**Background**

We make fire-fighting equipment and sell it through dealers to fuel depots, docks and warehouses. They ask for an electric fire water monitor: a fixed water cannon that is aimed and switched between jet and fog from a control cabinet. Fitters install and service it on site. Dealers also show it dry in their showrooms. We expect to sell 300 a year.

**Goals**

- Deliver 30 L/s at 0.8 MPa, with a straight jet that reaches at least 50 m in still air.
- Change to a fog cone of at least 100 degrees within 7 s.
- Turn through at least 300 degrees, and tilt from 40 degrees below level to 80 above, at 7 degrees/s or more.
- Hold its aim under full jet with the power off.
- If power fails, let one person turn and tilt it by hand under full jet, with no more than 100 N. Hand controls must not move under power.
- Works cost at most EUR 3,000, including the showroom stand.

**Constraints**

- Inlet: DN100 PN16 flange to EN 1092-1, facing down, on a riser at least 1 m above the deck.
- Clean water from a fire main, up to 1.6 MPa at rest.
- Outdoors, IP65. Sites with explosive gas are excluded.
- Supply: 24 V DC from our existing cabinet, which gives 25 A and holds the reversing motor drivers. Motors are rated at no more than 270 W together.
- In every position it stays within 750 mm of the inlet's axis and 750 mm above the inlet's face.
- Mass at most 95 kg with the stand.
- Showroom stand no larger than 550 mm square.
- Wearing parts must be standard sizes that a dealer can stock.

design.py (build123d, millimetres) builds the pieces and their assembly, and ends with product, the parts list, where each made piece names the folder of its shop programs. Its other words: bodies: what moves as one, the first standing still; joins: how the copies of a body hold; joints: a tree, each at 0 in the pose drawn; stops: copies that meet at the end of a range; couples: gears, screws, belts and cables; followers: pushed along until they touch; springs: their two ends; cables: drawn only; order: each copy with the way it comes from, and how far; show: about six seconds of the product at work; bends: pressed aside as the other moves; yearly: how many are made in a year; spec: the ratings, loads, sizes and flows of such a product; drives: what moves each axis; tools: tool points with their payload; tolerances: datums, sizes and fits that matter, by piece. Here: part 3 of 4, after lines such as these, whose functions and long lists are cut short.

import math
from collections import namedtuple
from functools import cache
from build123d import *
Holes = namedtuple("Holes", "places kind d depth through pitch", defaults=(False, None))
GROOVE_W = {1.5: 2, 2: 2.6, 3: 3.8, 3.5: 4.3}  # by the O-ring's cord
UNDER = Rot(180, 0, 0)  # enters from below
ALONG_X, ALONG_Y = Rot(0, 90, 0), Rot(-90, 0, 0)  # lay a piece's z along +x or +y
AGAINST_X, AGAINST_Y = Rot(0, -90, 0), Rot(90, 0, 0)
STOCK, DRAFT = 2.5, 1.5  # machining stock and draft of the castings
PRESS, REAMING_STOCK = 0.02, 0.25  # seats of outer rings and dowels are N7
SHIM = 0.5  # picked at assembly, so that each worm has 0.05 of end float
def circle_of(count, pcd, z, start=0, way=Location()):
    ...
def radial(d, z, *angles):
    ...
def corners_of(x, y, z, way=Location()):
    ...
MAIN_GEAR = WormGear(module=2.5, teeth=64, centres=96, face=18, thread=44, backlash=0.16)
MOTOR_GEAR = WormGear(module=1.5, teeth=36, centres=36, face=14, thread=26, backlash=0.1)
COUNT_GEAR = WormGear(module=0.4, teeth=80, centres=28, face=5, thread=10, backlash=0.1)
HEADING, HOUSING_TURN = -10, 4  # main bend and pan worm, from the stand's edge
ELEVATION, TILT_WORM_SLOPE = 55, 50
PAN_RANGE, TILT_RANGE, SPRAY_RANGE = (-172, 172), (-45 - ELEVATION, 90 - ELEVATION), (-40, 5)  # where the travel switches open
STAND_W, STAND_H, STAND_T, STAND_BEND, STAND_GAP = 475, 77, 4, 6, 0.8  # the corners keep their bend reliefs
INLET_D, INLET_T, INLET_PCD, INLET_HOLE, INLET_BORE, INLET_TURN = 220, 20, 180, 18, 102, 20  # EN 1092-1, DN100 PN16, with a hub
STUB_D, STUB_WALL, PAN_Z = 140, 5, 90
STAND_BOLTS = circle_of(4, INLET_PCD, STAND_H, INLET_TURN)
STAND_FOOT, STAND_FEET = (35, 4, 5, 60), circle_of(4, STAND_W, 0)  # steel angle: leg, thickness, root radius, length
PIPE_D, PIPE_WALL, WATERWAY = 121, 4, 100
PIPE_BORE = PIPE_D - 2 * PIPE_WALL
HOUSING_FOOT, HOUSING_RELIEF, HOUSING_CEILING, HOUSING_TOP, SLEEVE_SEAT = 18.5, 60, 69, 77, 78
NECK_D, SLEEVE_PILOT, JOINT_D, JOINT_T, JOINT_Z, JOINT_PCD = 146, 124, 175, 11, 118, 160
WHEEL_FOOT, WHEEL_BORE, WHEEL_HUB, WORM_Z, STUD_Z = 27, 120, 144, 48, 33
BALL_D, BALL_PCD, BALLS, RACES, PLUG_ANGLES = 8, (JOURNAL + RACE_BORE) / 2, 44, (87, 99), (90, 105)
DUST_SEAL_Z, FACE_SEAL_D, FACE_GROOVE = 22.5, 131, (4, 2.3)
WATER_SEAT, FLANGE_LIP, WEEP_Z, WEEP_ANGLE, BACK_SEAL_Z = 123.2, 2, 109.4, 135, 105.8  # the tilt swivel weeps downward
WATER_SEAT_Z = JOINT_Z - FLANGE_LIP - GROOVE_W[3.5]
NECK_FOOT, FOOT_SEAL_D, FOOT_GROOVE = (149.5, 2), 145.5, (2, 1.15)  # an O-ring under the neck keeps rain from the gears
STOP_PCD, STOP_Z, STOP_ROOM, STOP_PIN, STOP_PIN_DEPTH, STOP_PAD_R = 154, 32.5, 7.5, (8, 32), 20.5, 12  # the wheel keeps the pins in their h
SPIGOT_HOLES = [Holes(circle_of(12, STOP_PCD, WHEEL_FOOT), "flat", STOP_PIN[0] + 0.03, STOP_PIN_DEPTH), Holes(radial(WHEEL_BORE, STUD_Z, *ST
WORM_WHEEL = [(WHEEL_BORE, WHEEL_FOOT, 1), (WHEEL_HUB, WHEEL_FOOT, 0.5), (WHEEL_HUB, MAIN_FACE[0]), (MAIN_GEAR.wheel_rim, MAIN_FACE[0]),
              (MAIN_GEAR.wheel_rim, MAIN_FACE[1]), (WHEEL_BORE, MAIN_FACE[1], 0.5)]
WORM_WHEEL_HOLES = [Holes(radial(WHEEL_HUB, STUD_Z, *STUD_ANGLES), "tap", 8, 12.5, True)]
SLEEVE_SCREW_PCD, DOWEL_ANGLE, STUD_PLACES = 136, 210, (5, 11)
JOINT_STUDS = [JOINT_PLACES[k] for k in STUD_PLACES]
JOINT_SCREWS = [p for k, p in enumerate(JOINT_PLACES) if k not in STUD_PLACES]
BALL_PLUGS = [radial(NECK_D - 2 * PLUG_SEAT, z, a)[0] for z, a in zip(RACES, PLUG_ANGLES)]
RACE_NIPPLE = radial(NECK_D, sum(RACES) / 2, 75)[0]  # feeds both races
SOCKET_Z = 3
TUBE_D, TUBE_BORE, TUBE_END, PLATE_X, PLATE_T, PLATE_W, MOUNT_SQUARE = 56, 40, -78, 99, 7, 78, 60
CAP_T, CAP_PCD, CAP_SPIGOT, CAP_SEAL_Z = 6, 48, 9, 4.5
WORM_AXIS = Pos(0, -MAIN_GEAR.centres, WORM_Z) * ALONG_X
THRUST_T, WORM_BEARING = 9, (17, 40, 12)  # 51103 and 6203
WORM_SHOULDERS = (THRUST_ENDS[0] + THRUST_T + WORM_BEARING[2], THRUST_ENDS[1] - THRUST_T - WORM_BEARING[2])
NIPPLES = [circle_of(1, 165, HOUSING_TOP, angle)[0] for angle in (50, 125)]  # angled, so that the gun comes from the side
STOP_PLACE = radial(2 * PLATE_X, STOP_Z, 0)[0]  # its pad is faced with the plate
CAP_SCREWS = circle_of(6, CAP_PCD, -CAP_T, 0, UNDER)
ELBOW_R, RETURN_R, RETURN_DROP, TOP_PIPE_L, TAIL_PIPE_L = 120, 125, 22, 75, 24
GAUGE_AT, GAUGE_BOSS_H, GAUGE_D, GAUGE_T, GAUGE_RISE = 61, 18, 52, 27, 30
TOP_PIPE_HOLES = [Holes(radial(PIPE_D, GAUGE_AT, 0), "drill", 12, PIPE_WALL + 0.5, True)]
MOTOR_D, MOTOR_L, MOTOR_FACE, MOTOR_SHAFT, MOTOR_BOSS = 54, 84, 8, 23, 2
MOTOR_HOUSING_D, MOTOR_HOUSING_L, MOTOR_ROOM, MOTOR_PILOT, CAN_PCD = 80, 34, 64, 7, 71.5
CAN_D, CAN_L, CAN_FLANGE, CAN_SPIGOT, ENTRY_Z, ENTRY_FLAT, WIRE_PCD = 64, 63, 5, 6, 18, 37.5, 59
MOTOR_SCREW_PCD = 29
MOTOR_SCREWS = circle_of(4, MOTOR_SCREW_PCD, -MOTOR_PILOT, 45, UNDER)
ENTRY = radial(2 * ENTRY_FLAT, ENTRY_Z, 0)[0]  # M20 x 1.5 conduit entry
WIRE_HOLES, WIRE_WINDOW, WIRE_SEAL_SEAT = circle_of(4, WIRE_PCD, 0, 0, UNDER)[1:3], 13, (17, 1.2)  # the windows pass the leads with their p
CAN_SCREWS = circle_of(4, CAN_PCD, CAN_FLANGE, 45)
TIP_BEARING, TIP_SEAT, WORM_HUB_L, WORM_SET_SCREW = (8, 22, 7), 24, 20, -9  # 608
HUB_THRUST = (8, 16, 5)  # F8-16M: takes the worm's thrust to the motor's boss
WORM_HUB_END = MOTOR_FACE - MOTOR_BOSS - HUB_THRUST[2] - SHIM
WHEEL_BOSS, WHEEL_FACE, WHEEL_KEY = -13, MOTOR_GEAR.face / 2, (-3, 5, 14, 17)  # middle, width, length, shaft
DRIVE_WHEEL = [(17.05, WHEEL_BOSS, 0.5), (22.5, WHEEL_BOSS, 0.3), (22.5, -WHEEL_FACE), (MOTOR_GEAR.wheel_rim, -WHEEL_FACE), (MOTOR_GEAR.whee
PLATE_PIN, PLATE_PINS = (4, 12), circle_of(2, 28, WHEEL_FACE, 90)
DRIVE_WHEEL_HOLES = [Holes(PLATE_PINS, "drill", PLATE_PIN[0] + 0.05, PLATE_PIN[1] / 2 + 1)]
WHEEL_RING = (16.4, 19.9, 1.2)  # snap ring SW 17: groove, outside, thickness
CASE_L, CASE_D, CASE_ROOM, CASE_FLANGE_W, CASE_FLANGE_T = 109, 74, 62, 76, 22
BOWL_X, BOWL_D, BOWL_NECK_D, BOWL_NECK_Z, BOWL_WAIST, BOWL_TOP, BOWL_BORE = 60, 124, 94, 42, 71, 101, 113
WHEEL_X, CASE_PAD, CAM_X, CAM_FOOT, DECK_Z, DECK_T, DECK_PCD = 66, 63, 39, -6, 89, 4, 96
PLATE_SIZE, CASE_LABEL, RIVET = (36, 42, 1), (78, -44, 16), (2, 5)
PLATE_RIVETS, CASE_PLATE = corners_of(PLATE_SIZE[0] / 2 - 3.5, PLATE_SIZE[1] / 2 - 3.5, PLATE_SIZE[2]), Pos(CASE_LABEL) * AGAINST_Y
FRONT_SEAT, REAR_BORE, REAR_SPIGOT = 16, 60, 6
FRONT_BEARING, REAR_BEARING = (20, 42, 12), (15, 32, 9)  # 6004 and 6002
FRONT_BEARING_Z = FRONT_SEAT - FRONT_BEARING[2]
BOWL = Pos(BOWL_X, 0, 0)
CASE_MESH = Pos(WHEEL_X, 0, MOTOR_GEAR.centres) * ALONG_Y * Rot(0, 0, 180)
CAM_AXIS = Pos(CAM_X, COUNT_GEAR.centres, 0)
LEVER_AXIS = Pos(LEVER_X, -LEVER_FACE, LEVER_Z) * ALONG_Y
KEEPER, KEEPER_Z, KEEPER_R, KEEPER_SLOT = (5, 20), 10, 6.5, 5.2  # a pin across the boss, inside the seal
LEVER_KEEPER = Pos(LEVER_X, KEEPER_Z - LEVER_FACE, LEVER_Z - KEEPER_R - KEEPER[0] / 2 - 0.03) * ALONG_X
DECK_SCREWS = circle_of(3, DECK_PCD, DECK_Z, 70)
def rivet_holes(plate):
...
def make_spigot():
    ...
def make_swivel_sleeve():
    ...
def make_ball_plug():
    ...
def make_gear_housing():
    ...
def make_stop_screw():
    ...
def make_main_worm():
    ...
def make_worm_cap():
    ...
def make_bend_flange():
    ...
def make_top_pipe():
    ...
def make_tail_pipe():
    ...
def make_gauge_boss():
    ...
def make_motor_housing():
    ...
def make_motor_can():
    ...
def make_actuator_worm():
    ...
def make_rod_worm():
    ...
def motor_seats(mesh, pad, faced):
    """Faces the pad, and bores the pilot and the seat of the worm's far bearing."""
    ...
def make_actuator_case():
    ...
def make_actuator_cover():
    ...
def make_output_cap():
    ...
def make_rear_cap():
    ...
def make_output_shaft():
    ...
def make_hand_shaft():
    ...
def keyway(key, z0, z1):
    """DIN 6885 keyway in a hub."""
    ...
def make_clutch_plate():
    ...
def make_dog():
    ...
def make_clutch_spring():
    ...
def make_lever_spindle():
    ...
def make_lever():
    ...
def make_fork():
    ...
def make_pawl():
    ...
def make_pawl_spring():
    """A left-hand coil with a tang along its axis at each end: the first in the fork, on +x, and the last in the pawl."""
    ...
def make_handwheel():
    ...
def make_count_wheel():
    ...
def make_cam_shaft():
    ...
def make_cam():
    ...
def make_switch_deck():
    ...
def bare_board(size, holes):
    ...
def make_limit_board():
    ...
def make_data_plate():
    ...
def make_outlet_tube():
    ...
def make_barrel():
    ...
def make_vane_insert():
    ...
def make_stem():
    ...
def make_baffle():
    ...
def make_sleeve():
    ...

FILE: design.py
# ================================================================== push rod
def rod_saddle_outline():
    with BuildSketch() as sketch:
        add(oblong(Plane.XY, -ROD_OFFSET / 2 - 1, SADDLE_FACE, -GUIDE_PLATE[0] / 2, GUIDE_PLATE[0] / 2, 2))
        with Locations((-ROD_OFFSET, 0)):
            Circle(PIPE_D / 2 + 0.03, mode=Mode.SUBTRACT)
        Circle(GUIDE_STEP[0] / 2 + 1.5, mode=Mode.SUBTRACT)
    return sketch.sketch


def make_rod_saddle():
    with BuildPart() as part:
        extrude(Pos(0, 0, GUIDE_FRONT) * rod_saddle_outline(), amount=SADDLE_L)
        drill(ROD_SADDLE_HOLES)
    return part.part


ROD_PARTING = -ROD_PAD + 8


@cache
def rod_case_body():
    """The casting's outside, parted through the motor pad."""
    parting, (x0, x1, y1) = Plane.XZ.offset(-ROD_PARTING), ROD_BOX
    up, down, foot = (0, 1, 0), (0, -1, 0), ROD_CASE_Z - STOCK - 1
    with BuildPart() as part:
        with BuildSketch(parting) as side:
            Polygon((x0 - 1, foot + 2), (x1, foot + 2), (x1, ROD_MESH_Z + 5), (x1 - 17, ROD_CASE_TOP + 1), (x0 - 1, ROD_CASE_TOP + 1), align=None)
        extrude(side.sketch, amount=y1 - ROD_PARTING, dir=up, taper=1)
        extrude(side.sketch, amount=ROD_PAD + ROD_PARTING - 0.5, dir=down, taper=DRAFT)
        flange = oblong(parting, ROD_FLANGE[0] - 1, ROD_FLANGE[1] + 1, foot, ROD_CASE_Z + ROD_CASE_FLANGE_T)
        extrude(flange, amount=ROD_FLANGE[3] - ROD_PARTING, dir=up, taper=1)
        extrude(flange, amount=ROD_PARTING - ROD_FLANGE[2], dir=down, taper=1)
        neck = oblong(parting, -32, 32, ROD_CASE_TOP - 9, GUIDE_Z + STOCK + 1)
        extrude(neck, amount=33 - ROD_PARTING, dir=up, taper=1)
        extrude(neck, amount=3, dir=down, taper=DRAFT)
        extrude(oblong(parting, 28, 35.5, ROD_CASE_TOP - 3, GUIDE_Z - 6), amount=14 - ROD_PARTING, dir=up, taper=1)  # raised panel on the neck
        extrude(oblong(parting, 28, 35.5, ROD_CASE_TOP - 3, GUIDE_Z - 6), amount=2.5, dir=down, taper=DRAFT)
        pad = disc(parting, MOTOR_GEAR.centres, ROD_MESH_Z, MOTOR_HOUSING_D)
        extrude(pad, amount=5, dir=up, taper=DRAFT)
        extrude(pad, amount=ROD_PAD + ROD_PARTING + STOCK, dir=down, taper=DRAFT)
    return part.part


@cache
def rod_case_room(prints=0):
    x0, x1, y1 = ROD_BOX
    foot = ROD_CASE_Z - STOCK - 1 - prints
    with BuildPart() as part:
        with BuildSketch(Plane.XZ.offset(30)):
            Polygon((x0 + 6, foot), (x1 - 7, foot), (x1 - 7, ROD_MESH_Z + 1), (x1 - 20, ROD_CASE_TOP - 6.5), (x0 + 6, ROD_CASE_TOP - 6.5), align=None)
        extrude(amount=-(30 + y1 - 10))
        fillet(part.edges().filter_by(Axis.Z), 6)
        round_bar(Location(), 26, ROD_MESH_Z, GUIDE_Z + STOCK + 1 + prints)
        round_bar(ROD_MESH, 25, 20, ROD_PAD + STOCK + prints)
        round_bar(ROD_MESH, 31, -50, -TIP_SEAT, Mode.SUBTRACT)
        round_bar(ROD_MESH * circle_of(4, CAN_PCD, ROD_PAD, 45)[1], PAD_BOSS[0], -PAD_BOSS[1], 0, Mode.SUBTRACT)
    return part.part


def make_rod_case():
    with BuildPart() as part:
        add(rod_case_body())
        add(rod_case_room(), mode=Mode.SUBTRACT)
        block(-60, 90, -70, 60, ROD_CASE_Z - 9, ROD_CASE_Z, Mode.SUBTRACT)
        block(-40, 40, -40, 40, GUIDE_Z, GUIDE_Z + 9, Mode.SUBTRACT)
        seat, width = SCREW_BEARING[1] - PRESS, SCREW_BEARING[2]
        revolve(section([(0, ROD_CASE_TOP - 9), (seat, ROD_CASE_TOP - 9), (seat, SCREW_BEARINGS[0] + width), (30, SCREW_BEARINGS[0] + width), (30, SCREW_BEARINGS[1]), (seat, SCREW_BEARINGS[1]),
                         (seat, GUIDE_Z - 0.7), (seat + 1.4, GUIDE_Z), (0, GUIDE_Z)]), Axis.Z, mode=Mode.SUBTRACT)
        round_bar(Location(), WHEEL_ROOM, ROD_CASE_Z, ROD_MESH_Z + WHEEL_FACE + 2, Mode.SUBTRACT)
        motor_seats(ROD_MESH, ROD_PAD, MOTOR_HOUSING_D + 0.6)
        extrude(Pos(0, 0, ROD_CASE_Z) * loop_band(ROD_LOOP, LID_GROOVE[0]), amount=LID_GROOVE[1], mode=Mode.SUBTRACT)
        drill([*ROD_CASE_HOLES, rivet_holes(ROD_PLATE)])
    return part.part


@cache
def rod_cover_casting():
    top = Plane.XY.offset(ROD_COVER_FACE + STOCK)
    x0, x1, y0, y1 = ROD_COVER_BOX
    deep = ROD_COVER_FACE + STOCK - ROD_COVER_Z
    with BuildPart() as part:
        extrude(oblong(top, *ROD_COVER_BOX, 8), amount=-deep, taper=DRAFT)
        fillet(part.edges().group_by(Axis.Z)[0], 2.5)
        extrude(oblong(top, *ROD_FLANGE, 5), amount=-ROD_COVER_T - STOCK, taper=DRAFT)
        extrude(oblong(top, x0 + 4.5, x1 - 4.5, y0 + 4.5, y1 - 4.5, 5), amount=4.5 - deep, taper=2, mode=Mode.SUBTRACT)
        fillet(part.faces().filter_by(Plane.XY).sort_by(Axis.Z)[1].edges(), 2)
        extrude(oblong(top, x1 - 4, x1 + 2, -12, -7, 1.5), amount=4 - deep, taper=DRAFT)  # rib
        for place in corners_of(*LIMIT_BOARD_HOLES, 0):
            extrude(disc(Plane(ROD_BOARD * place).offset(1.5), 0, 0, 8), amount=-7, taper=-3)
    return part.part


def make_rod_cover():
    with BuildPart() as part:
        add(rod_cover_casting())
        block(-60, 90, -70, 60, ROD_COVER_FACE, ROD_COVER_FACE + 9, Mode.SUBTRACT)
        drill([Holes([ROD_BOARD * p for p in corners_of(*LIMIT_BOARD_HOLES, 1.5)], "flat", 10, 1.5), *ROD_COVER_HOLES])
    return part.part


def loop_band(loop, width):
    """A band along a cord's loop: the cord itself, or its groove."""
    (x0, x1, y0, y1, radius), half = loop, width / 2
    with BuildSketch() as sketch:
        add(oblong(Plane.XY, x0 - half, x1 + half, y0 - half, y1 + half, radius + half))
        add(oblong(Plane.XY, x0 + half, x1 - half, y0 + half, y1 - half, radius - half), mode=Mode.SUBTRACT)
    return sketch.sketch


def guide_plate_outline():
    half = GUIDE_PLATE[0] / 2
    return oblong(Plane.XY, -half, half, -half, half, 8)


def make_guide_tube():
    with BuildPart() as part:
        revolve(section(GUIDE_TUBE), Axis.Z)
        extrude(guide_plate_outline(), amount=GUIDE_END, mode=Mode.INTERSECT)
        revolve(oblong(Plane.XZ, (GUIDE_SEAL_D - GUIDE_GROOVE[0]) / 2, (GUIDE_SEAL_D + GUIDE_GROOVE[0]) / 2, GUIDE_Z, GUIDE_Z + GUIDE_GROOVE[1]), Axis.Z, mode=Mode.SUBTRACT)
        drill(GUIDE_TUBE_HOLES)
    return part.part


def make_push_rod():
    with BuildPart() as part:
        revolve(section(PUSH_ROD), Axis.Z)
        block(-ROD_D, -ROD_FLAT, -ROD_D, ROD_D, ROD_EYE - 9, ROD_EYE + 12, Mode.SUBTRACT)
        drill(PUSH_ROD_HOLES)
    return part.part


def make_screw_spindle():
    with BuildPart() as part:
        revolve(section(SCREW_SPINDLE), Axis.Z)
        key_seat(SPINDLE_KEY)
        drill(SCREW_SPINDLE_HOLES)
    return part.part


def make_rod_bracket():
    with BuildPart() as part:
        block(-BRACKET_L / 2, BRACKET_L / 2, -BRACKET_W / 2, BRACKET_W / 2, 0, BRACKET_EAR)
        block(-BRACKET_L / 2, BRACKET_L / 2, -BRACKET_BOSS / 2, BRACKET_BOSS / 2, 0, BRACKET_H)
        drill(ROD_BRACKET_HOLES)
    return part.part


def make_trip_bracket():
    foot, leg, wall = TRIP_ANGLE
    with BuildPart() as part:
        block(*TRIP_X, wall / 2 - foot, wall / 2, TRIP_FOOT, TRIP_FOOT + wall)
        block(*TRIP_X, -wall / 2, wall / 2, TRIP_FOOT, TRIP_FOOT + leg)
        drill(TRIP_BRACKET_HOLES)
    return part.part


def trip_nut_outline():
    width, depth = TRIP_NOTCH
    with BuildSketch() as sketch:
        Circle(TRIP_D / 2)
        with PolarLocations(TRIP_D / 2, TRIP_NOTCHES):
            RectangleRounded(2 * depth, width, 0.4, mode=Mode.SUBTRACT)
    return sketch.sketch


def make_trip_nut():
    with BuildPart() as part:
        extrude(trip_nut_outline(), amount=TRIP_T)
        drill(TRIP_NUT_HOLES)
    return part.part


# ================================================================== junction box
def box_saddle_outline():
    with BuildSketch() as sketch:
        add(oblong(Plane.XY, -BOX_SADDLE_W / 2, BOX_SADDLE_W / 2, -BOX_OUT + 45, 0))
        with Locations((0, -BOX_OUT)):
            Circle(PIPE_D / 2 + 0.05, mode=Mode.SUBTRACT)
    return sketch.sketch


def make_box_saddle():
    with BuildPart() as part:
        extrude(Plane.XZ * box_saddle_outline(), amount=BOX_SADDLE_T / 2, both=True)
        drill(BOX_SADDLE_HOLES)
    return part.part


@cache
def box_casting():
    top, x, y = Plane.XY.offset(BOX_H + STOCK), BOX_L / 2, BOX_W / 2
    with BuildPart() as part:
        extrude(oblong(top, -x - 0.5, x + 0.5, -y - 0.5, y + 0.5, BOX_CORNER), amount=-BOX_H - STOCK, taper=DRAFT)
        fillet(part.edges().group_by(Axis.Z)[0], 3)
        extrude(oblong(top, BOX_WALL - x, x - BOX_WALL, BOX_WALL - y, y - BOX_WALL, BOX_ROOM_R), amount=BOX_FLOOR - BOX_H - STOCK, taper=DRAFT, mode=Mode.SUBTRACT)
        fillet(part.faces().filter_by(Plane.XY).sort_by(Axis.Z)[1].edges(), 3)
        for place, d in (*[(p, 10) for p in corners_of(*BOX_BOARD_HOLES, BOX_BOARD_Z)], (EARTH, 12)):
            extrude(disc(Plane(place).offset(1.5), 0, 0, d), amount=BOX_FLOOR - BOX_BOARD_Z - 2.5, taper=-3)
    return part.part


def make_junction_box():
    with BuildPart() as part:
        add(box_casting())
        block(-BOX_L, BOX_L, -BOX_W, BOX_W, BOX_H, BOX_H + 9, Mode.SUBTRACT)
        extrude(Pos(0, 0, BOX_H - LID_GROOVE[1]) * loop_band(BOX_LOOP, LID_GROOVE[0]), amount=LID_GROOVE[1], mode=Mode.SUBTRACT)
        drill([Holes([p * Pos(0, 0, 1.5) for p in (*corners_of(*BOX_BOARD_HOLES, BOX_BOARD_Z), EARTH)], "flat", 14, 1.5), *BOX_HOLES])
    return part.part


@cache
def lid_casting():
    x, y, top, (long, wide, round_) = BOX_L / 2, BOX_W / 2, LID_T + DOME_H, DOME
    with BuildPart() as part:
        extrude(oblong(Plane.XY.offset(-STOCK), -x - 0.5, x + 0.5, -y - 0.5, y + 0.5, BOX_CORNER), amount=LID_T + STOCK, taper=DRAFT)
        fillet(part.edges().group_by(Axis.Z)[-1], 2)
        extrude(oblong(Plane.XY, -long, long, -wide, wide, round_), amount=top, taper=12)
        fillet(part.edges().group_by(Axis.Z)[-1], 6)
        fillet(part.faces().filter_by(Plane.XY).sort_by(Axis.Z)[1].inner_wires()[0].edges(), 2)
        extrude(oblong(Plane.XY.offset(-STOCK), 5 - long, long - 5, 5 - wide, wide - 5, round_ - 5), amount=top + STOCK - 6, taper=14, mode=Mode.SUBTRACT)
        fillet(part.faces().filter_by(Plane.XY).sort_by(Axis.Z)[-2].edges(), 3)
    return part.part


def make_box_lid():
    with BuildPart() as part:
        add(lid_casting())
        block(-BOX_L, BOX_L, -BOX_W, BOX_W, -9, 0, Mode.SUBTRACT)
        drill(LID_HOLES)
    return part.part


def make_terminal_board():
    return bare_board(BOX_BOARD, BOX_BOARD_HOLES)


# ================================================================== bought parts
HEADS = {2: (3.8, 1.5), 3: (5.5, 2.5), 4: (7, 3), 5: (8.5, 4), 6: (10, 5), 8: (13, 6), 10: (16, 8)}  # ISO 4762: head, key
HEXAGONS = {4: (7, 2.8, 3.2), 8: (13, 5.3, 6.8), 10: (16, 6.4, 8.4), 12: (18, 7.5, 10.8), 16: (24, 10, 14.8)}  # across flats, head, nut


def hexagon(flats, z0, z1, mode=Mode.ADD):
    with BuildSketch(Plane.XY.offset(z0)) as sketch:
        RegularPolygon(flats / 2, 6, major_radius=False)
    extrude(sketch.sketch, amount=z1 - z0, mode=mode)


def chamfered_hexagon(flats, z0, z1):
    hexagon(flats, z0, z1)
    revolve(section([(0, z0), (1.2 * flats, z0, 0.09 * flats), (1.2 * flats, z1, 0.09 * flats), (0, z1)]), Axis.Z, mode=Mode.INTERSECT)


@cache
def socket_screw(m, length):
    head, key = HEADS[m]
    with BuildPart() as part:
        revolve(section([(0, -length), (m, -length, min(0.12 * m, 0.6)), (m, 0), (head, 0), (head, m, 0.08 * m), (0, m)]), Axis.Z)
        hexagon(key, 0.45 * m, m, Mode.SUBTRACT)
    return part.part


@cache
def hex_bolt(m, length):
    with BuildPart() as part:
        chamfered_hexagon(HEXAGONS[m][0], 0, HEXAGONS[m][1])
        revolve(section([(0, -length), (m, -length, min(0.12 * m, 0.6)), (m, 0), (0, 0)]), Axis.Z)
    return part.part


@cache
def set_screw(m, length):
    with BuildPart() as part:
        revolve(section([(0, -length), (m, -length, min(0.12 * m, 0.6)), (m, 0), (0, 0)]), Axis.Z)
        hexagon(m / 2, -0.39 * min(m, length), 0, Mode.SUBTRACT)
    return part.part


@cache
def nut(m):
    with BuildPart() as part:
        chamfered_hexagon(HEXAGONS[m][0], 0, HEXAGONS[m][2])
        round_bar(Location(), m, 0, m, Mode.SUBTRACT)
    return part.part


def lock_nut(m):
    flats, _, height = HEXAGONS[m]
    with BuildPart() as part:
        chamfered_hexagon(flats, 0, height)
        revolve(section([(0, height), (0.94 * flats, height), (0.8 * flats, height + 0.3 * m), (0, height + 0.3 * m)]), Axis.Z)
        round_bar(Location(), m, 0, 2 * m, Mode.SUBTRACT)
    return part.part


def shoulder_screw(sizes, m, head):
    """z = 0 at the end of its shoulder."""
    d, length, thread_l = sizes
    with BuildPart() as part:
        revolve(section([(0, -thread_l), (m, -thread_l, m / 10), (m, 0), (d - 0.02, 0), (d - 0.02, length), (head[0], length), (head[0], length + head[1], m / 10), (0, length + head[1])]), Axis.Z)
        hexagon(d / 2, length + 0.4 * head[1], length + head[1], Mode.SUBTRACT)
    return part.part


def button_screw(length):
    """ISO 7380 M3."""
    with BuildPart() as part:
        revolve(section([(0, -length), (3, -length, 0.35), (3, 0), (5.7, 0), (5.7, 0.3), (4.7, 1.1), (2.6, 1.65), (0, 1.65)]), Axis.Z)
        hexagon(2, 0.6, 1.65, Mode.SUBTRACT)
    return part.part


def worm_wheel():
    with BuildPart() as part:
        throated(WORM_WHEEL, MAIN_GEAR, WORM_Z)
        drill(WORM_WHEEL_HOLES)
    return part.part


def drive_wheel():
    """Its keyway drives the spray screw; in the actuators it runs free, and the keyway holds grease."""
    with BuildPart() as part:
        throated(DRIVE_WHEEL, MOTOR_GEAR, 0)
        keyway(WHEEL_KEY, WHEEL_BOSS, WHEEL_FACE)
        drill(DRIVE_WHEEL_HOLES)
    return part.part


def snap_ring():
    with BuildPart() as part:
        add(ring(*WHEEL_RING))
        block(-1, 1, 0, WHEEL_RING[1], 0, WHEEL_RING[2], Mode.SUBTRACT)
    return part.part


def guide_strip():
    """Cut from the roll, with a gap between its ends."""
    with BuildPart() as part:
        add(ring(STRIP_SEAT, STRIP_SEAT + 2 * GUIDE_STRIP[0], GUIDE_STRIP[1]))
        block(-2, 2, 0, SLEEVE_BORE, 0, GUIDE_STRIP[1], Mode.SUBTRACT)
    return part.part


def shaft_seal(bore, outside, width):
    """Its lip is drawn as it is sold, smaller than the shaft."""
    return turned([(bore + 1, 0), (outside, 0), (outside, width), (bore + 1, width), (bore - 0.5, 0.4 * width)])


def drive_rivet():
    """Its knurl stands 0.06 over the hole."""
    d, length = RIVET
    return turned([(0, -length), (d + 0.06, -length, 0.3), (d + 0.06, 0), (3.6, 0), (3.6, 1.2, -1.1), (0, 1.2)])


def flanged_bush():
    (bore, outside, length), (flange, thick) = BUSH, BUSH_FLANGE
    return turned([(bore, 0, 0.3), (flange, 0), (flange, thick), (outside + 0.05, thick), (outside + 0.05, length, 0.4), (bore, length)])


def dome_nut():
    with BuildPart() as part:
        chamfered_hexagon(13, 0, 6.4)
        revolve(section([(0, 6), (12.3, 6), (12.3, 16, -6), (0, 16)]), Axis.Z)
        round_bar(Location(), 8, 0, 9.6, Mode.SUBTRACT)
    return part.part


def ring(bore, outside, width, z=0):
    return turned([(bore, z), (outside, z), (outside, z + width), (bore, z + width)])


def dowel(d, length):
    return turned([(0, 0), (d, 0, d / 10), (d, length, d / 10), (0, length)])


def stud(m, length):
    return turned([(0, -length), (m, -length, 0.6), (m, 0), (0, 0)])


def bearing(bore, outside, width):
    """Inner ring, and outer ring with its balls and seals."""
    split = round(bore + 0.32 * (outside - bore), 1)
    return ring(bore, split, width), turned([(split + 0.1, 0.3), (outside - 0.32 * (outside - bore), 0.3), (outside - 0.32 * (outside - bore), 0), (outside, 0), (outside, width),
                                             (outside - 0.32 * (outside - bore), width), (outside - 0.32 * (outside - bore), width - 0.3), (split + 0.1, width - 0.3)])


def o_ring(bore, cord):
    with BuildPart() as part:
        Torus((bore + cord) / 2, cord / 2)
    return part.part


def seal_cord(loop):
    """O-ring cord as it lies squeezed in its groove."""
    depth = LID_GROOVE[1]
    with BuildPart() as part:
        extrude(loop_band(loop, math.pi * LID_CORD ** 2 / 4 / depth), amount=depth)
    return part.part


def ball():
    with BuildPart() as part:
        Sphere(BALL_D / 2)
    return part.part


def parallel_key(key):
    middle, width, length, shaft = key
    with BuildPart() as part:
        with BuildSketch(Plane.XZ.offset(0.6 * width - shaft / 2)):
            with Locations((0, middle)):
                SlotOverall(length, width, rotation=90)
        extrude(amount=-width)
    return part.part


def elbow(radius, angle):
    """A butt-weld fitting that starts along +z and turns toward +x."""
    with BuildPart() as part:
        with BuildSketch():
            Circle(PIPE_D / 2)
            Circle(PIPE_BORE / 2, mode=Mode.SUBTRACT)
        revolve(axis=Axis((radius, 0, 0), (0, 1, 0)), revolution_arc=angle)
    return part.part


def gauge():
    """Bottom entry, M14 x 1.5; the dial looks along +x."""
    with BuildPart() as part:
        round_bar(Location(), 14, -9, 0)
        block(-7, 7, -7, 7, 0, GAUGE_RISE - GAUGE_D / 2 + 3)
        add(Pos(0, 0, GAUGE_RISE) * ALONG_X * turned([(0, -GAUGE_T / 2), (GAUGE_D - 3, -GAUGE_T / 2, -3), (GAUGE_D - 3, 4), (GAUGE_D, 4), (GAUGE_D, GAUGE_T / 2, -1.5), (GAUGE_D - 7, GAUGE_T / 2),
                                                      (GAUGE_D - 7, GAUGE_T / 2 - 2), (0, GAUGE_T / 2 - 2)]))
    return part.part


GLAND_L, GLAND_THREAD, GLAND_BORE, CONDUIT_D = 42, 6, 14, 17


def gland():
    """For a conduit, M20 x 1.5."""
    with BuildPart() as part:
        chamfered_hexagon(23, 0, 8)
        revolve(section([(0, -GLAND_THREAD), (20, -GLAND_THREAD, 0.6), (20, 13), (25, 13, 1), (25, 21, 1), (22, 21), (22, GLAND_L, 1), (0, GLAND_L)]), Axis.Z)
        round_bar(Location(), GLAND_BORE, -GLAND_THREAD, GLAND_L, Mode.SUBTRACT)
        round_bar(Location(), CONDUIT_D + 0.2, GLAND_L - 12, GLAND_L, Mode.SUBTRACT)
    return part.part


def entry_adaptor():
    (flats, height), (d, _, length) = ADAPTOR, ADAPTOR_THREAD
    with BuildPart() as part:
        chamfered_hexagon(flats, 0, height)
        revolve(section([(0, -length), (d, -length, 0.6), (d, 0), (0, 0)]), Axis.Z)
        round_bar(Location(), 20, -length, height, Mode.SUBTRACT)
    return part.part


def blanking_plug():
    with BuildPart() as part:
        revolve(section([(0, -GLAND_THREAD), (20, -GLAND_THREAD, 0.6), (20, 0), (26, 0), (26, 6, 1.5), (0, 6)]), Axis.Z)
        hexagon(10, 1, 6, Mode.SUBTRACT)
    return part.part


def supply_socket():
    """With its cap on."""
    with BuildPart() as part:
        chamfered_hexagon(24, 0, 6)
        revolve(section([(0, -9), (20, -9, 0.6), (20, 11), (27, 11, 1), (27, 30, 1), (20, 30), (20, GLAND_L, 2), (0, GLAND_L)]), Axis.Z)
    return part.part


def grommet():
    d, lip = DECK_WIRE_HOLE[2], GROMMET_LIP
    return turned([(d - 5, -2, -0.8), (d + 2 * lip, -2, 1.2), (d + 2 * lip, 0), (d, 0), (d, DECK_T), (d + 4 * lip, DECK_T), (d + 4 * lip, DECK_T + 2, -1), (d - 5, DECK_T + 2, -0.8)])


def grease_nipple():
    with BuildPart() as part:
        chamfered_hexagon(7, 0, 4)
        revolve(section([(0, -6), (6, -6, 0.5), (6, 4), (4.5, 4), (4.5, 7), (6.5, 7, -0.9), (6.5, 12, -2), (0, 12)]), Axis.Z)
    return part.part


def angled_nipple():
    """DIN 71412 C; its head points along +x."""
    with BuildPart() as part:
        round_bar(Location(), 6, -5.5, 3)
        block(-4.5, 4.5, -4.5, 4.5, 3, 13.5)
        add(Pos(0, 0, 9) * ALONG_X * turned([(0, 4), (4.5, 4), (4.5, 9), (6.5, 9, -0.9), (6.5, 14, -2), (0, 14)]))
    return part.part


def motor_stator():
    """z = 0 on its face; the shaft points to -z."""
    with BuildPart() as part:
        revolve(section([(8.1, -MOTOR_BOSS), (22, -MOTOR_BOSS, 0.3), (22, 0), (MOTOR_D, 0, 0.5), (MOTOR_D, MOTOR_L, 2), (0, MOTOR_L), (0, MOTOR_L - 3), (8.1, MOTOR_L - 3), (8.1, MOTOR_L - 14), (36, MOTOR_L - 14), (36, 9), (8.1, 9)]), Axis.Z)
        drill([Holes(circle_of(4, MOTOR_SCREW_PCD, 0, 45, UNDER), "drill", 3, 7)])
    return part.part


def motor_rotor():
    with BuildPart() as part:
        revolve(section([(0, -MOTOR_SHAFT), (8, -MOTOR_SHAFT, 0.5), (8, 9.1), (35, 9.1), (35, MOTOR_L - 14.1), (8, MOTOR_L - 14.1), (8, MOTOR_L - 4), (0, MOTOR_L - 4)]), Axis.Z)
        block(3.5, 5, -4, 4, -MOTOR_SHAFT, -6, Mode.SUBTRACT)
    return part.part


def switch_body():
    depth, length, thick = SWITCH
    with BuildPart() as part:
        block(0, depth, -length / 2, length / 2, 0, thick)
        block(0.3 - LEAF_OUT, 0, -4, -2, 1.8, thick - 1.8)
        for y in (-SWITCH_TAB, 0, SWITCH_TAB):
            block(depth, depth + 2.8, y - 0.3, y + 0.3, 1.6, thick - 1.6)
        drill([Holes([p * Pos(0, 0, thick) for p in SWITCH_SCREWS], "drill", 2.2, thick)])
    return part.part


def switch_leaf():
    with BuildPart() as part:
        block(-LEAF_OUT, 0.3 - LEAF_OUT, -8.3, 9, 1.4, SWITCH[2] - 1.4)
        block(-LEAF_OUT, 0, -8.3, -8, 1.4, SWITCH[2] - 1.4)
    return part.part


def lead_nut():
    (outside, length), (flange, thick) = NUT, NUT_FLANGE
    return turned([(SCREW_D + 0.1, -thick), (flange, -thick), (flange, 0), (outside, 0), (outside, length), (SCREW_D + 0.1, length)])


def lead_screw():
    shank, length = SCREW_SHANK
    return turned([(0, SPINDLE_TOP - length), (shank, SPINDLE_TOP - length, 0.5), (shank, SPINDLE_TOP), (SCREW_D, SPINDLE_TOP), (SCREW_D, SCREW_TOP, 1), (0, SCREW_TOP)],
                  [Holes(radial(shank, SCREW_PIN_Z, 0), "drill", 4, shank)])


# ================================================================== where things stand
def at(place, x=0, y=0, z=0):
    return [round(v, 3) for v in (place * Pos(x, y, z)).position]


def way(place, x=0, y=0, z=1):
    return [round(v, 6) for v in (place * Pos(x, y, z)).position - place.position]


def mesh(worm, wheel, gear):
    """How far the worm must turn for its thread to lie in the wheel's gaps, and its turns for one of the wheel."""
    wheel = wheel * Rot(0, 0, gear.twist / 2)
    out, back = (wheel.inverse() * worm).position, (worm.inverse() * wheel).position
    sense = math.copysign(1, Vector(way(worm)).dot(Vector(way(wheel)).cross(worm.position - wheel.position)))
    turn = math.degrees(math.atan2(back.Y, back.X) + sense * gear.teeth * math.atan2(out.Y, out.X))
    return turn % 360, -sense * gear.teeth


FLANGE_FACE = Pos(0, 0, STAND_H)
PAN = FLANGE_FACE * Pos(0, 0, PAN_Z) * Rot(0, 0, HOUSING_TURN)
RISER = FLANGE_FACE * Pos(0, 0, PAN_Z + JOINT_Z + SOCKET_Z) * Rot(0, 0, HEADING + 90)
CROWN = RISER * Pos(ELBOW_R, 0, ELBOW_R) * ALONG_X * Rot(0, 0, 180)  # z along the top pipe, x up
RETURN = CROWN * Pos(0, 0, TOP_PIPE_L) * Rot(0, 0, -90 - RETURN_DROP)
TILT_FACE = CROWN * Rot(0, 0, -90 - RETURN_DROP) * Pos(2 * RETURN_R, 0, TOP_PIPE_L - TAIL_PIPE_L - JOINT_Z - SOCKET_Z) * Rot(0, 0, 180 + RETURN_DROP)  # x level
TILT = TILT_FACE * Rot(0, 0, -TILT_WORM_SLOPE)
NOZZLE = TILT_FACE * Rot(0, 0, ELEVATION) * Pos(0, 0, -ELBOW_R) * AGAINST_X * Rot(0, 0, 180)
ROD_SIDE = NOZZLE * Rot(0, 0, ROD_ROLL)
ROD = ROD_SIDE * Pos(ROD_OFFSET, 0, 0)
BOX_SADDLE = RETURN * Pos(RETURN_R, 0, 0) * Rot(0, BOX_ON_BEND, 0) * Pos(-RETURN_R, 0, 0) * Rot(0, 0, RETURN_DROP - BOX_LEAN) * Plane((-BOX_OUT, 0, 0), x_dir=(0, -1, 0), z_dir=(-1, 0, 0)).location
BOX = BOX_SADDLE * ON_SADDLE
GAUGE_BOSS_PLACE = CROWN * TOP_PIPE_HOLES[0].places[0]

SWIVELS = [PAN, TILT]
SPIGOTS = [PAN * Rot(0, 0, 180), TILT * Rot(0, 0, -STOP_ROOM - TILT_RANGE[1])]
STOP_PINS = [SPIGOTS[k] * SPIGOT_HOLES[0].places[hole] for k, hole in ((0, 0), (1, 0), (1, 5))]
MAIN_MESH = [mesh(s * WORM_AXIS, p * Pos(0, 0, WORM_Z), MAIN_GEAR) for s, p in zip(SWIVELS, SPIGOTS)]
WORMS = [s * WORM_AXIS * Rot(0, 0, turn) for s, (turn, _) in zip(SWIVELS, MAIN_MESH)]
WORM_ENDS = [w * end for w in WORMS for end in (Pos(0, 0, WORM_SHOULDERS[0]) * UNDER, Pos(0, 0, WORM_SHOULDERS[1]))]
CAPS = [s * WORM_AXIS * Pos(0, 0, TUBE_END) for s in SWIVELS]
CASES = [s * Pos(PLATE_X, -MAIN_GEAR.centres, WORM_Z) * Rot(roll, 0, 0) for s, roll in zip(SWIVELS, (0, 90))]
SHAFTS = [w * Pos(0, 0, PLATE_X) for w in WORMS]
REARS = [c * ALONG_X * Pos(0, 0, CASE_L) for c in CASES]
LEVERS = [c * LEVER_AXIS for c in CASES]

FORKS, PAWLS = [lever * FORK_PLACE for lever in LEVERS], [lever * PAWL_PLACE for lever in LEVERS]
COVERS = [c * BOWL * Pos(0, 0, BOWL_TOP) * Rot(0, 0, turn) for c, turn in zip(CASES, (0, 180))]
DECKS = [c * BOWL * Pos(0, 0, DECK_Z) for c in CASES]
DRIVE_WHEELS = [*(s * Pos(0, 0, WHEEL_X) for s in SHAFTS), ROD * Pos(0, 0, ROD_MESH_Z) * Rot(0, 180, 0)]
MESHES, PADS = [*(c * CASE_MESH for c in CASES), ROD * ROD_MESH], (CASE_PAD, CASE_PAD, ROD_PAD)
MOTOR_MESH = [mesh(m, w, MOTOR_GEAR) for m, w in zip(MESHES, DRIVE_WHEELS)]
MOTOR_WORMS = [m * Rot(0, 0, turn) for m, (turn, _) in zip(MESHES, MOTOR_MESH)]
MOTORS = [m * Pos(0, 0, pad) for m, pad in zip(MESHES, PADS)]
CANS = [m * Pos(0, 0, MOTOR_HOUSING_L) for m in MOTORS]
WORM_SET_SCREWS = [w * radial(15, pad + WORM_SET_SCREW, 0)[0] for w, pad in zip(MOTOR_WORMS, PADS)]
COUNT_MESH = [mesh(s * Pos(0, 0, CAM_X), c * CAM_AXIS, COUNT_GEAR) for s, c in zip(SHAFTS, CASES)]
CAM_SHAFTS = [c * CAM_AXIS * Rot(0, 0, -turn / ratio) for c, (turn, ratio) in zip(CASES, COUNT_MESH)]
# The pan housing walks round its wheel; the tilt wheel turns in its housing.
WORM_RATIOS = [-MAIN_MESH[0][1], MAIN_MESH[1][1]]


def cam_places(k, travel):
    """Two travel cams, and above them two signal cams that trip a little sooner."""
    ends = [end * WORM_RATIOS[k] / COUNT_MESH[k][1] for end in travel]
    lobes = [-end - math.copysign(CAM_LEAD - sooner, end) for sooner in (0, 3) for end in ends]
    return [DECKS[k] * DECK_CAM * Pos(0, 0, (n + 0.5) * SWITCH[2] - CAM_T / 2) * Rot(0, 0, lobe) for n, lobe in enumerate(lobes)]


CAM_PLACES = [*cam_places(0, PAN_RANGE), *cam_places(1, TILT_RANGE)]
SWITCHES = [*(d * DECK_SWITCH * Pos(0, 0, n * SWITCH[2]) for d in DECKS for n in range(CAMS)), *(ROD * s for s in TRIP_SWITCHES)]
BOARDS = [*(d * DECK_BOARD * Pos(0, 0, SPACER_H) for d in DECKS), ROD * ROD_BOARD]
LABELS = [*(c * CASE_PLATE for c in CASES), ROD * ROD_PLATE]
GLANDS = [*(c * COVER_GLAND for c in COVERS), MOTORS[2] * ENTRY, *(BOX * g * Pos(0, 0, ADAPTOR[1]) for g in BOX_GLANDS)]
LID = BOX * Pos(0, 0, BOX_H)
BALL_PLACES = [s * p for s in SWIVELS for z, a in zip(RACES, PLUG_ANGLES) for p in circle_of(BALLS, BALL_PCD, z, a)]


def copies(shape, places):
    return [place * shape for place in places]


def each(frames, *places):
    return [frame * place for frame in frames for place in places]


def up(z):
    return Pos(0, 0, z)


if __name__ == "__main__":
    worm_bearing, front_bearing, rear_bearing = bearing(*WORM_BEARING), bearing(*FRONT_BEARING), bearing(*REAR_BEARING)
    tip_bearing, screw_bearing = bearing(*TIP_BEARING), bearing(*SCREW_BEARING)
    assembly = Compound(children=[
        Location() * make_stand(),  # Stand-1
        *copies(make_stand_foot(), STAND_FEET),  # Stand foot
        *copies(hex_bolt(16, 45), each(STAND_BOLTS, up(INLET_T + 3))),  # Stand bolt
        *copies(ring(17, 30, 3), each(STAND_BOLTS, up(INLET_T))),  # Stand washer
        *copies(nut(16), each(STAND_BOLTS, up(-STAND_T) * UNDER)),  # Stand nut
        FLANGE_FACE * Rot(0, 0, INLET_TURN) * make_inlet_flange(),  # Inlet flange-1
        FLANGE_FACE * up(INLET_T) * make_stub(),  # Stub-1

        *copies(make_spigot(), SPIGOTS),  # Spigot
        *copies(worm_wheel(), SPIGOTS),  # Worm wheel
        *copies(set_screw(8, 16), each(SPIGOTS, *WORM_WHEEL_HOLES[0].places)),  # Locking stud
        *copies(dowel(*STOP_PIN), each(STOP_PINS, up(-STOP_PIN_DEPTH))),  # Stop pin
        *copies(o_ring(164.5, 3), each(SWIVELS, up(DUST_SEAL_Z))),  # Dust seal
        *copies(make_swivel_sleeve(), SWIVELS),  # Swivel sleeve
        *copies(ball(), BALL_PLACES),  # Ball
        *copies(make_ball_plug(), each(SWIVELS, *BALL_PLUGS)),  # Ball plug
        *copies(grease_nipple(), each(SWIVELS, RACE_NIPPLE)),  # Race nipple
        *copies(o_ring(117, 3.5), each(SWIVELS, up(WATER_SEAT_Z + GROOVE_W[3.5] / 2))),  # Water seal
        *copies(o_ring(117, 2), each(SWIVELS, up(BACK_SEAL_Z))),  # Back seal
        *copies(o_ring(128, 3), each(SWIVELS, up(JOINT_Z - FACE_GROOVE[1] / 2))),  # Flange seal
        *copies(socket_screw(6, 20), each(SWIVELS, *each(JOINT_SCREWS, up(-JOINT_T) * UNDER))),  # Flange screw
        *copies(stud(8, 30), each(SWIVELS, *each(JOINT_STUDS, up(30 - JOINT_T)))),  # Guide stud
        *copies(dome_nut(), each(SWIVELS, *each(JOINT_STUDS, up(JOINT_T)))),  # Dome nut
        *copies(make_gear_housing(), SWIVELS),  # Gear housing
        *copies(o_ring(144, 1.5), each(SWIVELS, up(SLEEVE_SEAT - FOOT_GROOVE[1] / 2))),  # Foot seal
        *copies(socket_screw(5, 16), each(SWIVELS, *circle_of(6, SLEEVE_SCREW_PCD, HOUSING_CEILING, 0, UNDER))),  # Housing screw
        *copies(dowel(5, 14), each(SWIVELS, *circle_of(1, SLEEVE_SCREW_PCD, SLEEVE_SEAT - 7, DOWEL_ANGLE))),  # Housing dowel
        *copies(make_stop_screw(), each(SWIVELS, STOP_PLACE)),  # Stop screw
        *copies(angled_nipple(), each(SWIVELS, *NIPPLES)),  # Grease nipple
        *copies(make_main_worm(), WORMS),  # Main worm
        *copies(worm_bearing[0], WORM_ENDS),  # Worm bearing inner
        *copies(worm_bearing[1], WORM_ENDS),  # Worm bearing outer
        *copies(ring(17, 30, 2.5), each(WORM_ENDS, up(WORM_BEARING[2]))),  # Thrust washer
        *copies(ring(18, 30, THRUST_T - 2.55), each(WORM_ENDS, up(WORM_BEARING[2] + 2.55))),  # Thrust race
        *copies(ring(18, 25, SHIM), each(CAPS, up(CAP_SPIGOT - SHIM))),  # Cap shim
        *copies(make_worm_cap(), CAPS),  # Worm cap
        *copies(hex_bolt(4, 12), each(CAPS, *CAP_SCREWS)),  # Cap screw
        *copies(o_ring(36, 2), each(CAPS, up(CAP_SEAL_Z))),  # Cap seal

        *copies(make_bend_flange(), each(SWIVELS, up(JOINT_Z))),  # Bend flange
        *copies(elbow(ELBOW_R, 90), [RISER, NOZZLE * up(ELBOW_R) * Rot(0, 180, 0)]),  # Elbow
        CROWN * make_top_pipe(),  # Top pipe-1
        RETURN * elbow(RETURN_R, 180),  # Return bend-1
        TILT * up(JOINT_Z + SOCKET_Z) * make_tail_pipe(),  # Tail pipe-1
        GAUGE_BOSS_PLACE * make_gauge_boss(),  # Gauge boss-1
        GAUGE_BOSS_PLACE * up(GAUGE_BOSS_H) * Rot(0, 0, 90) * gauge(),  # Gauge-1

        *copies(make_actuator_case(), CASES),  # Actuator case
        *copies(stud(8, 27), each(CASES, *each(CASE_HOLES[0].places, up(15)))),  # Mount stud
        *copies(nut(8), each(CASES, *each(CASE_HOLES[0].places, up(PLATE_T)))),  # Mount nut
        *copies(make_output_cap(), each(CASES, ALONG_X)),  # Output cap
        *copies(o_ring(36, 2), each(CASES, ALONG_X * up(-CAP_SEAL_Z))),  # Output seal
        *copies(o_ring(59, 1.5), each(CASES, ALONG_X * up(CAP_SEAL_Z))),  # Case seal
        *copies(shaft_seal(*SHAFT_SEAL), each(CASES, ALONG_X * up(SHAFT_SEAL_Z))),  # Shaft seal
        *copies(front_bearing[0], each(SHAFTS, up(FRONT_BEARING_Z))),  # Front bearing inner
        *copies(front_bearing[1], each(SHAFTS, up(FRONT_BEARING_Z))),  # Front bearing outer
        *copies(make_output_shaft(), SHAFTS),  # Output shaft
        *copies(drive_wheel(), DRIVE_WHEELS),  # Drive wheel
        *copies(make_clutch_plate(), DRIVE_WHEELS[:2]),  # Clutch plate
        *copies(dowel(*PLATE_PIN), each(DRIVE_WHEELS[:2], *each(PLATE_PINS, up(-PLATE_PIN[1] / 2)))),  # Plate pin
        *copies(snap_ring(), [*each(DRIVE_WHEELS[:2], up(CLUTCH_FLOOR + 0.15)), ROD * up(SPINDLE_RING_Z + 0.05)]),  # Wheel ring
        *copies(parallel_key(DOG_KEY), SHAFTS),  # Dog key
        *copies(make_dog(), each(SHAFTS, up(DOG_X))),  # Dog
        *copies(make_clutch_spring(), each(SHAFTS, up(SPRING_ENDS[0]))),  # Clutch spring
        *copies(ring(*SPRING_SEAT), each(SHAFTS, up(SPRING_ENDS[1]))),  # Spring seat
        *copies(flanged_bush(), each(SHAFTS, up(BUSH_X))),  # Pilot bush
        *copies(make_hand_shaft(), SHAFTS),  # Hand shaft
        *copies(rear_bearing[0], each(REARS, up(REAR_BEARING_Z))),  # Rear bearing inner
        *copies(rear_bearing[1], each(REARS, up(REAR_BEARING_Z))),  # Rear bearing outer
        *copies(make_rear_cap(), REARS),  # Rear cap
        *copies(o_ring(57, 1.5), each(REARS, up(-REAR_SPIGOT / 2))),  # Rear seal
        *copies(shaft_seal(*LIP_SEAL), each(REARS, up(LIP_SEAL_Z))),  # Lip seal
        *copies(socket_screw(4, 12), each(REARS, *REAR_SCREWS)),  # Rear screw
        *copies(parallel_key(HUB_KEY), SHAFTS),  # Hub key
        *copies(make_handwheel(), each(SHAFTS, up(HUB_X))),  # Handwheel
        *copies(ring(10.5, 20, 2), each(SHAFTS, up(HUB_X + HUB_L))),  # Hub washer
        *copies(lock_nut(10), each(SHAFTS, up(HUB_X + HUB_L + 2))),  # Hub nut
        *copies(make_lever_spindle(), LEVERS),  # Lever spindle
        *copies(o_ring(13, 1.5), each(LEVERS, up(SPINDLE_SEAL_Z))),  # Lever seal
        *copies(make_lever(), each(LEVERS, LEVER_PLACE)),  # Lever
        *copies(dowel(*KEEPER), each(CASES, LEVER_KEEPER * up(-KEEPER[1] / 2))),  # Lever keeper
        *copies(make_fork(), FORKS),  # Fork
        *copies(socket_screw(4, 10), each(LEVERS, *each(FORK_SCREW_MOUTHS, up(-LEVER_SPINDLE_HOLES[2].depth)))),  # Fork screw
        *copies(make_pawl(), PAWLS),  # Pawl
        *copies(make_pawl_spring(), each(LEVERS, COIL_PLACE * Rot(0, 0, -TANG_LAG))),  # Pawl spring
        *copies(shoulder_screw(PAWL_PIN, 3, (6, 3)), each(LEVERS, PAWL_PIVOT)),  # Pawl screw
        *copies(make_cam_shaft(), CAM_SHAFTS),  # Cam shaft
        *copies(make_count_wheel(), CAM_SHAFTS),  # Count wheel
        *copies(make_switch_deck(), DECKS),  # Switch deck
        *copies(grommet(), each(DECKS, Pos(*DECK_WIRE_HOLE[:2]))),  # Grommet
        *copies(socket_screw(4, 12), each(CASES, *[BOWL * p * up(DECK_T) for p in DECK_SCREWS])),  # Deck screw
        *copies(make_cam(), CAM_PLACES),  # Cam
        *copies(set_screw(3, 4), each(CAM_PLACES, *radial(15.95, CAM_T / 2, 180))),  # Cam screw
        *copies(switch_body(), SWITCHES),  # Switch
        *copies(switch_leaf(), SWITCHES),  # Switch leaf
        *copies(socket_screw(2, 30), each(DECKS, *[DECK_SWITCH * p * up(CAMS * SWITCH[2]) for p in SWITCH_SCREWS])),  # Stack screw
        *copies(ring(3.2, 6, SPACER_H), each(BOARDS[:2], *corners_of(*LIMIT_BOARD_HOLES, -SPACER_H))),  # Spacer
        *copies(make_limit_board(), BOARDS),  # Limit board
        *copies(socket_screw(3, 10), each(BOARDS[:2], *corners_of(*LIMIT_BOARD_HOLES, BOARD_T))),  # Deck board screw
        *copies(make_actuator_cover(), COVERS),  # Actuator cover
        *copies(o_ring(110, 1.5), each(COVERS, up(-COVER_SPIGOT / 2))),  # Cover seal
        *copies(socket_screw(5, 20), each(COVERS, *COVER_SCREWS)),  # Cover screw
        *copies(make_data_plate(), LABELS),  # Data plate
        *copies(drive_rivet(), each(LABELS, *PLATE_RIVETS)),  # Plate rivet

        *copies(make_motor_housing(), MOTORS),  # Motor housing
        *copies(o_ring(36, 2), each(MOTORS, up(-MOTOR_PILOT / 2))),  # Pilot seal
        *copies(o_ring(14, 1.5), each(MOTORS, *each(WIRE_HOLES, up(-WIRE_SEAL_SEAT[1] / 2)))),  # Wire seal
        *copies(motor_stator(), each(MOTORS, up(MOTOR_FACE))),  # Motor stator
        *copies(motor_rotor(), [w * up(pad + MOTOR_FACE) for w, pad in zip(MOTOR_WORMS, PADS)]),  # Motor rotor
        *copies(socket_screw(3, 20), each(MOTORS, *MOTOR_SCREWS)),  # Motor screw
        *copies(ring(8.2, HUB_THRUST[1], HUB_THRUST[2] - 1.55), each(MOTORS, up(WORM_HUB_END + SHIM + 1.55))),  # Hub thrust race
        *copies(ring(8, HUB_THRUST[1], 1.5), each(MOTORS, up(WORM_HUB_END + SHIM))),  # Hub thrust washer
        *copies(ring(8.05, 14, SHIM), each(MOTORS, up(WORM_HUB_END))),  # Hub shim
        *copies(make_actuator_worm(), MOTOR_WORMS[:2]),  # Actuator worm
        MOTOR_WORMS[2] * make_rod_worm(),  # Rod worm-1
        *copies(set_screw(4, 4), WORM_SET_SCREWS),  # Worm set screw
        *copies(tip_bearing[0], each(MESHES, up(-TIP_SEAT - TIP_BEARING[2]))),  # Tip bearing inner
        *copies(tip_bearing[1], each(MESHES, up(-TIP_SEAT - TIP_BEARING[2]))),  # Tip bearing outer
        *copies(make_motor_can(), CANS),  # Motor can
        *copies(o_ring(61, 1.5), each(CANS, up(-CAN_SPIGOT / 2))),  # Can seal
        *copies(socket_screw(4, 45), each(CANS, *CAN_SCREWS)),  # Can screw
        *copies(blanking_plug(), each(MOTORS[:2], ENTRY)),  # Blanking plug

        NOZZLE * make_outlet_tube(),  # Outlet tube-1
        NOZZLE * make_barrel(),  # Barrel-1
        NOZZLE * up(TAIL_SEAL_Z) * o_ring(102, 2),  # Barrel seal-1
        *copies(o_ring(119, 3.5), [NOZZLE * up(z) for z in SLEEVE_SEALS]),  # Sleeve seal
        *copies(guide_strip(), [NOZZLE * up(z - GUIDE_STRIP[1] / 2) for z in GUIDE_STRIPS]),  # Guide strip
        NOZZLE * up(BARREL_FOOT) * make_vane_insert(),  # Vane insert-1
        NOZZLE * make_stem(),  # Stem-1
        NOZZLE * make_baffle(),  # Baffle-1
        *copies(lock_nut(12), [NOZZLE * up(BARREL_FOOT) * UNDER, NOZZLE * up(BAFFLE_Z + BAFFLE_T)]),  # Stem nut
        ROD_SIDE * make_sleeve(),  # Sleeve-1
        ROD_SIDE * BRACKET_PLACE * make_rod_bracket(),  # Rod bracket-1
        *copies(socket_screw(5, 16), each([ROD_SIDE * BRACKET_PLACE], *BRACKET_SCREWS)),  # Bracket screw
        ROD_SIDE * BRACKET_PLACE * up(BRACKET_H - EYE_PIN_SEAT) * shoulder_screw(EYE_PIN, 6, (13, 5.5)),  # Eye screw-1

        ROD * make_rod_saddle(),  # Rod saddle-1
        ROD * make_rod_case(),  # Rod case-1
        ROD * make_guide_tube(),  # Guide tube-1
        ROD * up(GUIDE_Z + GUIDE_GROOVE[1] / 2) * o_ring(42, 2),  # Guide seal-1
        *copies(socket_screw(6, 20), each([ROD], GUIDE_SCREWS[0], GUIDE_SCREWS[3])),  # Guide screw
        *copies(socket_screw(6, 50), each([ROD], *SADDLE_SCREWS)),  # Saddle screw
        ROD * up(WIPER_Z) * o_ring(22, 1.5),  # Rod seal-1
        ROD * make_push_rod(),  # Push rod-1
        ROD * up(ROD_FOOT) * lead_nut(),  # Lead nut-1
        ROD * radial(NUT[0] + 6, ROD_FOOT + 6, 90)[0] * set_screw(4, 3),  # Nut set screw-1
        ROD * lead_screw(),  # Lead screw-1
        ROD * make_screw_spindle(),  # Screw spindle-1
        ROD * up(SCREW_PIN_Z) * ALONG_X * up(-10) * dowel(4, 20),  # Screw pin-1
        ROD * parallel_key(SPINDLE_KEY),  # Wheel key-1
        *copies(screw_bearing[0], [ROD * up(z) for z in SCREW_BEARINGS]),  # Screw bearing inner
        *copies(screw_bearing[1], [ROD * up(z) for z in SCREW_BEARINGS]),  # Screw bearing outer
        *copies(make_trip_nut(), [ROD * up(z) for z in TRIP_Z]),  # Trip nut
        ROD * make_trip_bracket(),  # Trip bracket-1
        *copies(ring(3.2, 8, TRIP_SPACER), each([ROD * up(ROD_CASE_Z - TRIP_SPACER)], *TRIP_SCREWS)),  # Trip spacer
        *copies(socket_screw(2, 10), [ROD * p * up(SWITCH[2]) for p in TRIP_SWITCH_SCREWS]),  # Switch screw
        *copies(button_screw(25), [ROD * p for p in TRIP_BRACKET_HOLES[0].places]),  # Trip screw
        ROD * up(ROD_CASE_Z) * seal_cord(ROD_LOOP),  # Rod cord-1
        ROD * make_rod_cover(),  # Rod cover-1
        *copies(socket_screw(4, 12), [ROD * up(ROD_COVER_FACE - ROD_COVER_T) * p * UNDER for p in ROD_COVER_SCREWS]),  # Rod cover screw
        *copies(socket_screw(3, 6), [*each(BOARDS[2:], *corners_of(*LIMIT_BOARD_HOLES, BOARD_T)), *each([BOX], *corners_of(*BOX_BOARD_HOLES, BOX_BOARD_Z + BOARD_T))]),  # Board screw

        BOX_SADDLE * make_box_saddle(),  # Box saddle-1
        BOX * make_junction_box(),  # Junction box-1
        *copies(ring(8.2, 14, 1), each([BOX * up(BOX_FLOOR - 1.5)], *BOX_BOLTS)),  # Bonded seal
        *copies(socket_screw(8, 20), each([BOX * up(BOX_FLOOR - 0.5)], *BOX_BOLTS)),  # Box screw
        BOX * up(BOX_BOARD_Z) * make_terminal_board(),  # Terminal board-1
        BOX * EARTH * up(1) * socket_screw(5, 8),  # Earth screw-1
        BOX * EARTH * ring(5.3, 10, 1),  # Earth washer-1
        BOX * up(BOX_H - LID_GROOVE[1]) * seal_cord(BOX_LOOP),  # Box cord-1
        LID * make_box_lid(),  # Box lid-1
        *copies(socket_screw(6, 20), each([LID * up(LID_T)], *LID_SCREWS)),  # Lid screw
        *copies(entry_adaptor(), each([BOX], *BOX_GLANDS)),  # Entry adaptor
        *copies(gland(), GLANDS),  # Gland
        BOX * BOX_SOCKET * supply_socket(),  # Supply socket-1
    ])


# ================================================================== the product
RED, BLACK, GREY = "#d3141c paint", "black paint", "#c6c1bd paint"
STAINLESS, ALUMINIUM, CAST_ALUMINIUM, BRONZE = "stainless steel 304", "aluminium 6061-T6", "aluminium A356", "phosphor bronze"
TURNING_STEEL, SHAFT_STEEL, MILD_STEEL, NITRILE = "free-cutting steel 11SMnPb30", "steel C45", "mild steel S235", "rubber NBR"


def thread(male, d, pitch, z0, z1, place=Location()):
    return {"male": male, "d": d, "pitch": pitch, "from": at(place, z=z0), "to": at(place, z=z1)}


def made(material, finish, *names):
    return {name: {"folder": name.lower().replace(" ", "_"), "material": material, "finish": finish} for name in names}


def bought(what, *names, **more):
    return {name: {"bought": what, **more} for name in names}


def painted(what, *names, **more):
    return bought(what, *names, finish=RED, **more)


def seal(size, *names):
    return bought(f"ORING {size}", *names, material=NITRILE)


def halves(name):
    return f"{name} inner", f"{name} outer"


PIECES = {
    **made(MILD_STEEL, BLACK, "Stand", "Stand foot"),
    **made(STAINLESS, RED, "Inlet flange", "Stub", "Spigot", "Swivel sleeve", "Bend flange", "Top pipe", "Tail pipe", "Gauge boss", "Outlet tube", "Rod saddle", "Box saddle"),
    **made("ductile iron", RED, "Gear housing"),
    **made(CAST_ALUMINIUM, RED, "Actuator case", "Actuator cover", "Handwheel", "Rod case", "Rod cover"),
    **made(CAST_ALUMINIUM, GREY, "Junction box", "Box lid"),
    **made(ALUMINIUM, RED, "Worm cap", "Rear cap", "Motor housing", "Motor can", "Guide tube"),
    **made(ALUMINIUM, BLACK, "Barrel", "Sleeve", "Baffle", "Rod bracket"),
    **made(ALUMINIUM, "aluminium", "Output cap", "Cam", "Switch deck"),
    **made("aluminium 6063-T6", "aluminium", "Vane insert", "Trip bracket"),
    **made("aluminium 5052-H32", "aluminium", "Data plate"),
    **made(BRONZE, "bronze", "Push rod"),
    **made("brass C360", "brass", "Count wheel", "Trip nut"),
    **made(SHAFT_STEEL, "steel", "Actuator worm", "Rod worm"),
    **made(SHAFT_STEEL, "blackened steel", "Main worm", "Output shaft", "Hand shaft", "Dog", "Clutch plate", "Fork", "Pawl", "Screw spindle"),
    **made("alloy steel 42CrMo4", RED, "Stop screw"),
    **made("stainless steel 303", RED, "Lever spindle", "Lever", "Ball plug"),
    **made(TURNING_STEEL, "steel", "Cam shaft"),
    **made("stainless steel 303", "stainless steel", "Stem"),

    **made("spring steel", "steel", "Clutch spring", "Pawl spring"),
    **made("FR4", "green plastic", "Limit board", "Terminal board"),

    # The bends are no catalogue size: a fittings works presses them to order.
    **painted("butt-weld elbow 90 degrees, 121 x 4, R120", "Elbow", material=STAINLESS),
    **painted("butt-weld return bend 180 degrees, 121 x 4, R125", "Return bend", material=STAINLESS),
    # The throated wheels are hobbed by a gear works, which finishes their bores, keyways and holes to order.
    **bought("throated worm wheel, module 2.5, 64 teeth, CuSn12", "Worm wheel", material=BRONZE, finish="bronze",
             threads=[thread(False, 8, 1.25, 0, -WORM_WHEEL_HOLES[0].depth, p) for p in WORM_WHEEL_HOLES[0].places]),
    **bought("throated worm wheel, module 1.5, 36 teeth, CuSn12", "Drive wheel", material=BRONZE, finish="bronze"),
    **bought("pressure gauge 50 mm, 0 to 25 bar, M14 x 1.5", "Gauge", material=STAINLESS, finish="stainless steel", grams=130, threads=[thread(True, 14, 1.5, 0, -9)]),
    **bought("DC motor 24 V 90 W 3000 rpm, 54 x 84", "Motor stator", material="steel", grams=560,
             threads=[thread(False, 3, 0.5, 0, -7, p) for p in circle_of(4, MOTOR_SCREW_PCD, 0, 45, UNDER)]),
    **bought("DC motor 24 V 90 W 3000 rpm, 54 x 84", "Motor rotor", material="steel", grams=340),
    **bought("lead screw Tr12 x 6 (P3) with bronze nut M18 x 1.5", "Lead screw", material="steel"),  # ordered with its end turned and drilled
    **bought("lead screw Tr12 x 6 (P3) with bronze nut M18 x 1.5", "Lead nut", material=BRONZE, finish="bronze", threads=[thread(True, NUT[0], NUT_PITCH, 0, NUT[1])]),
    **bought("microswitch 30 V 0.1 A, gold contacts, with leaf lever", "Switch", material="PBT-GF30", finish="black plastic", grams=1.5),
    **bought("microswitch 30 V 0.1 A, gold contacts, with leaf lever", "Switch leaf", material="stainless spring steel 301", finish="stainless steel", flexible=True),  # hinged, on a sprung plunger
    **bought("conduit gland M20 x 1.5 with sealing ring", "Gland", material="brass C360", finish="nickel", threads=[thread(True, 20, 1.5, 0, -GLAND_THREAD)]),
    **bought("reducer M25 x 1.5 to M20 x 1.5 with sealing ring", "Entry adaptor", material="brass C360", finish=GREY,
             threads=[thread(True, *ADAPTOR_THREAD[:2], 0, -ADAPTOR_THREAD[2]), thread(False, 20, 1.5, ADAPTOR[1], -ADAPTOR_THREAD[2])]),
    **painted("blanking plug M20 x 1.5 with sealing ring", "Blanking plug", material="brass C360", threads=[thread(True, 20, 1.5, 0, -GLAND_THREAD)]),
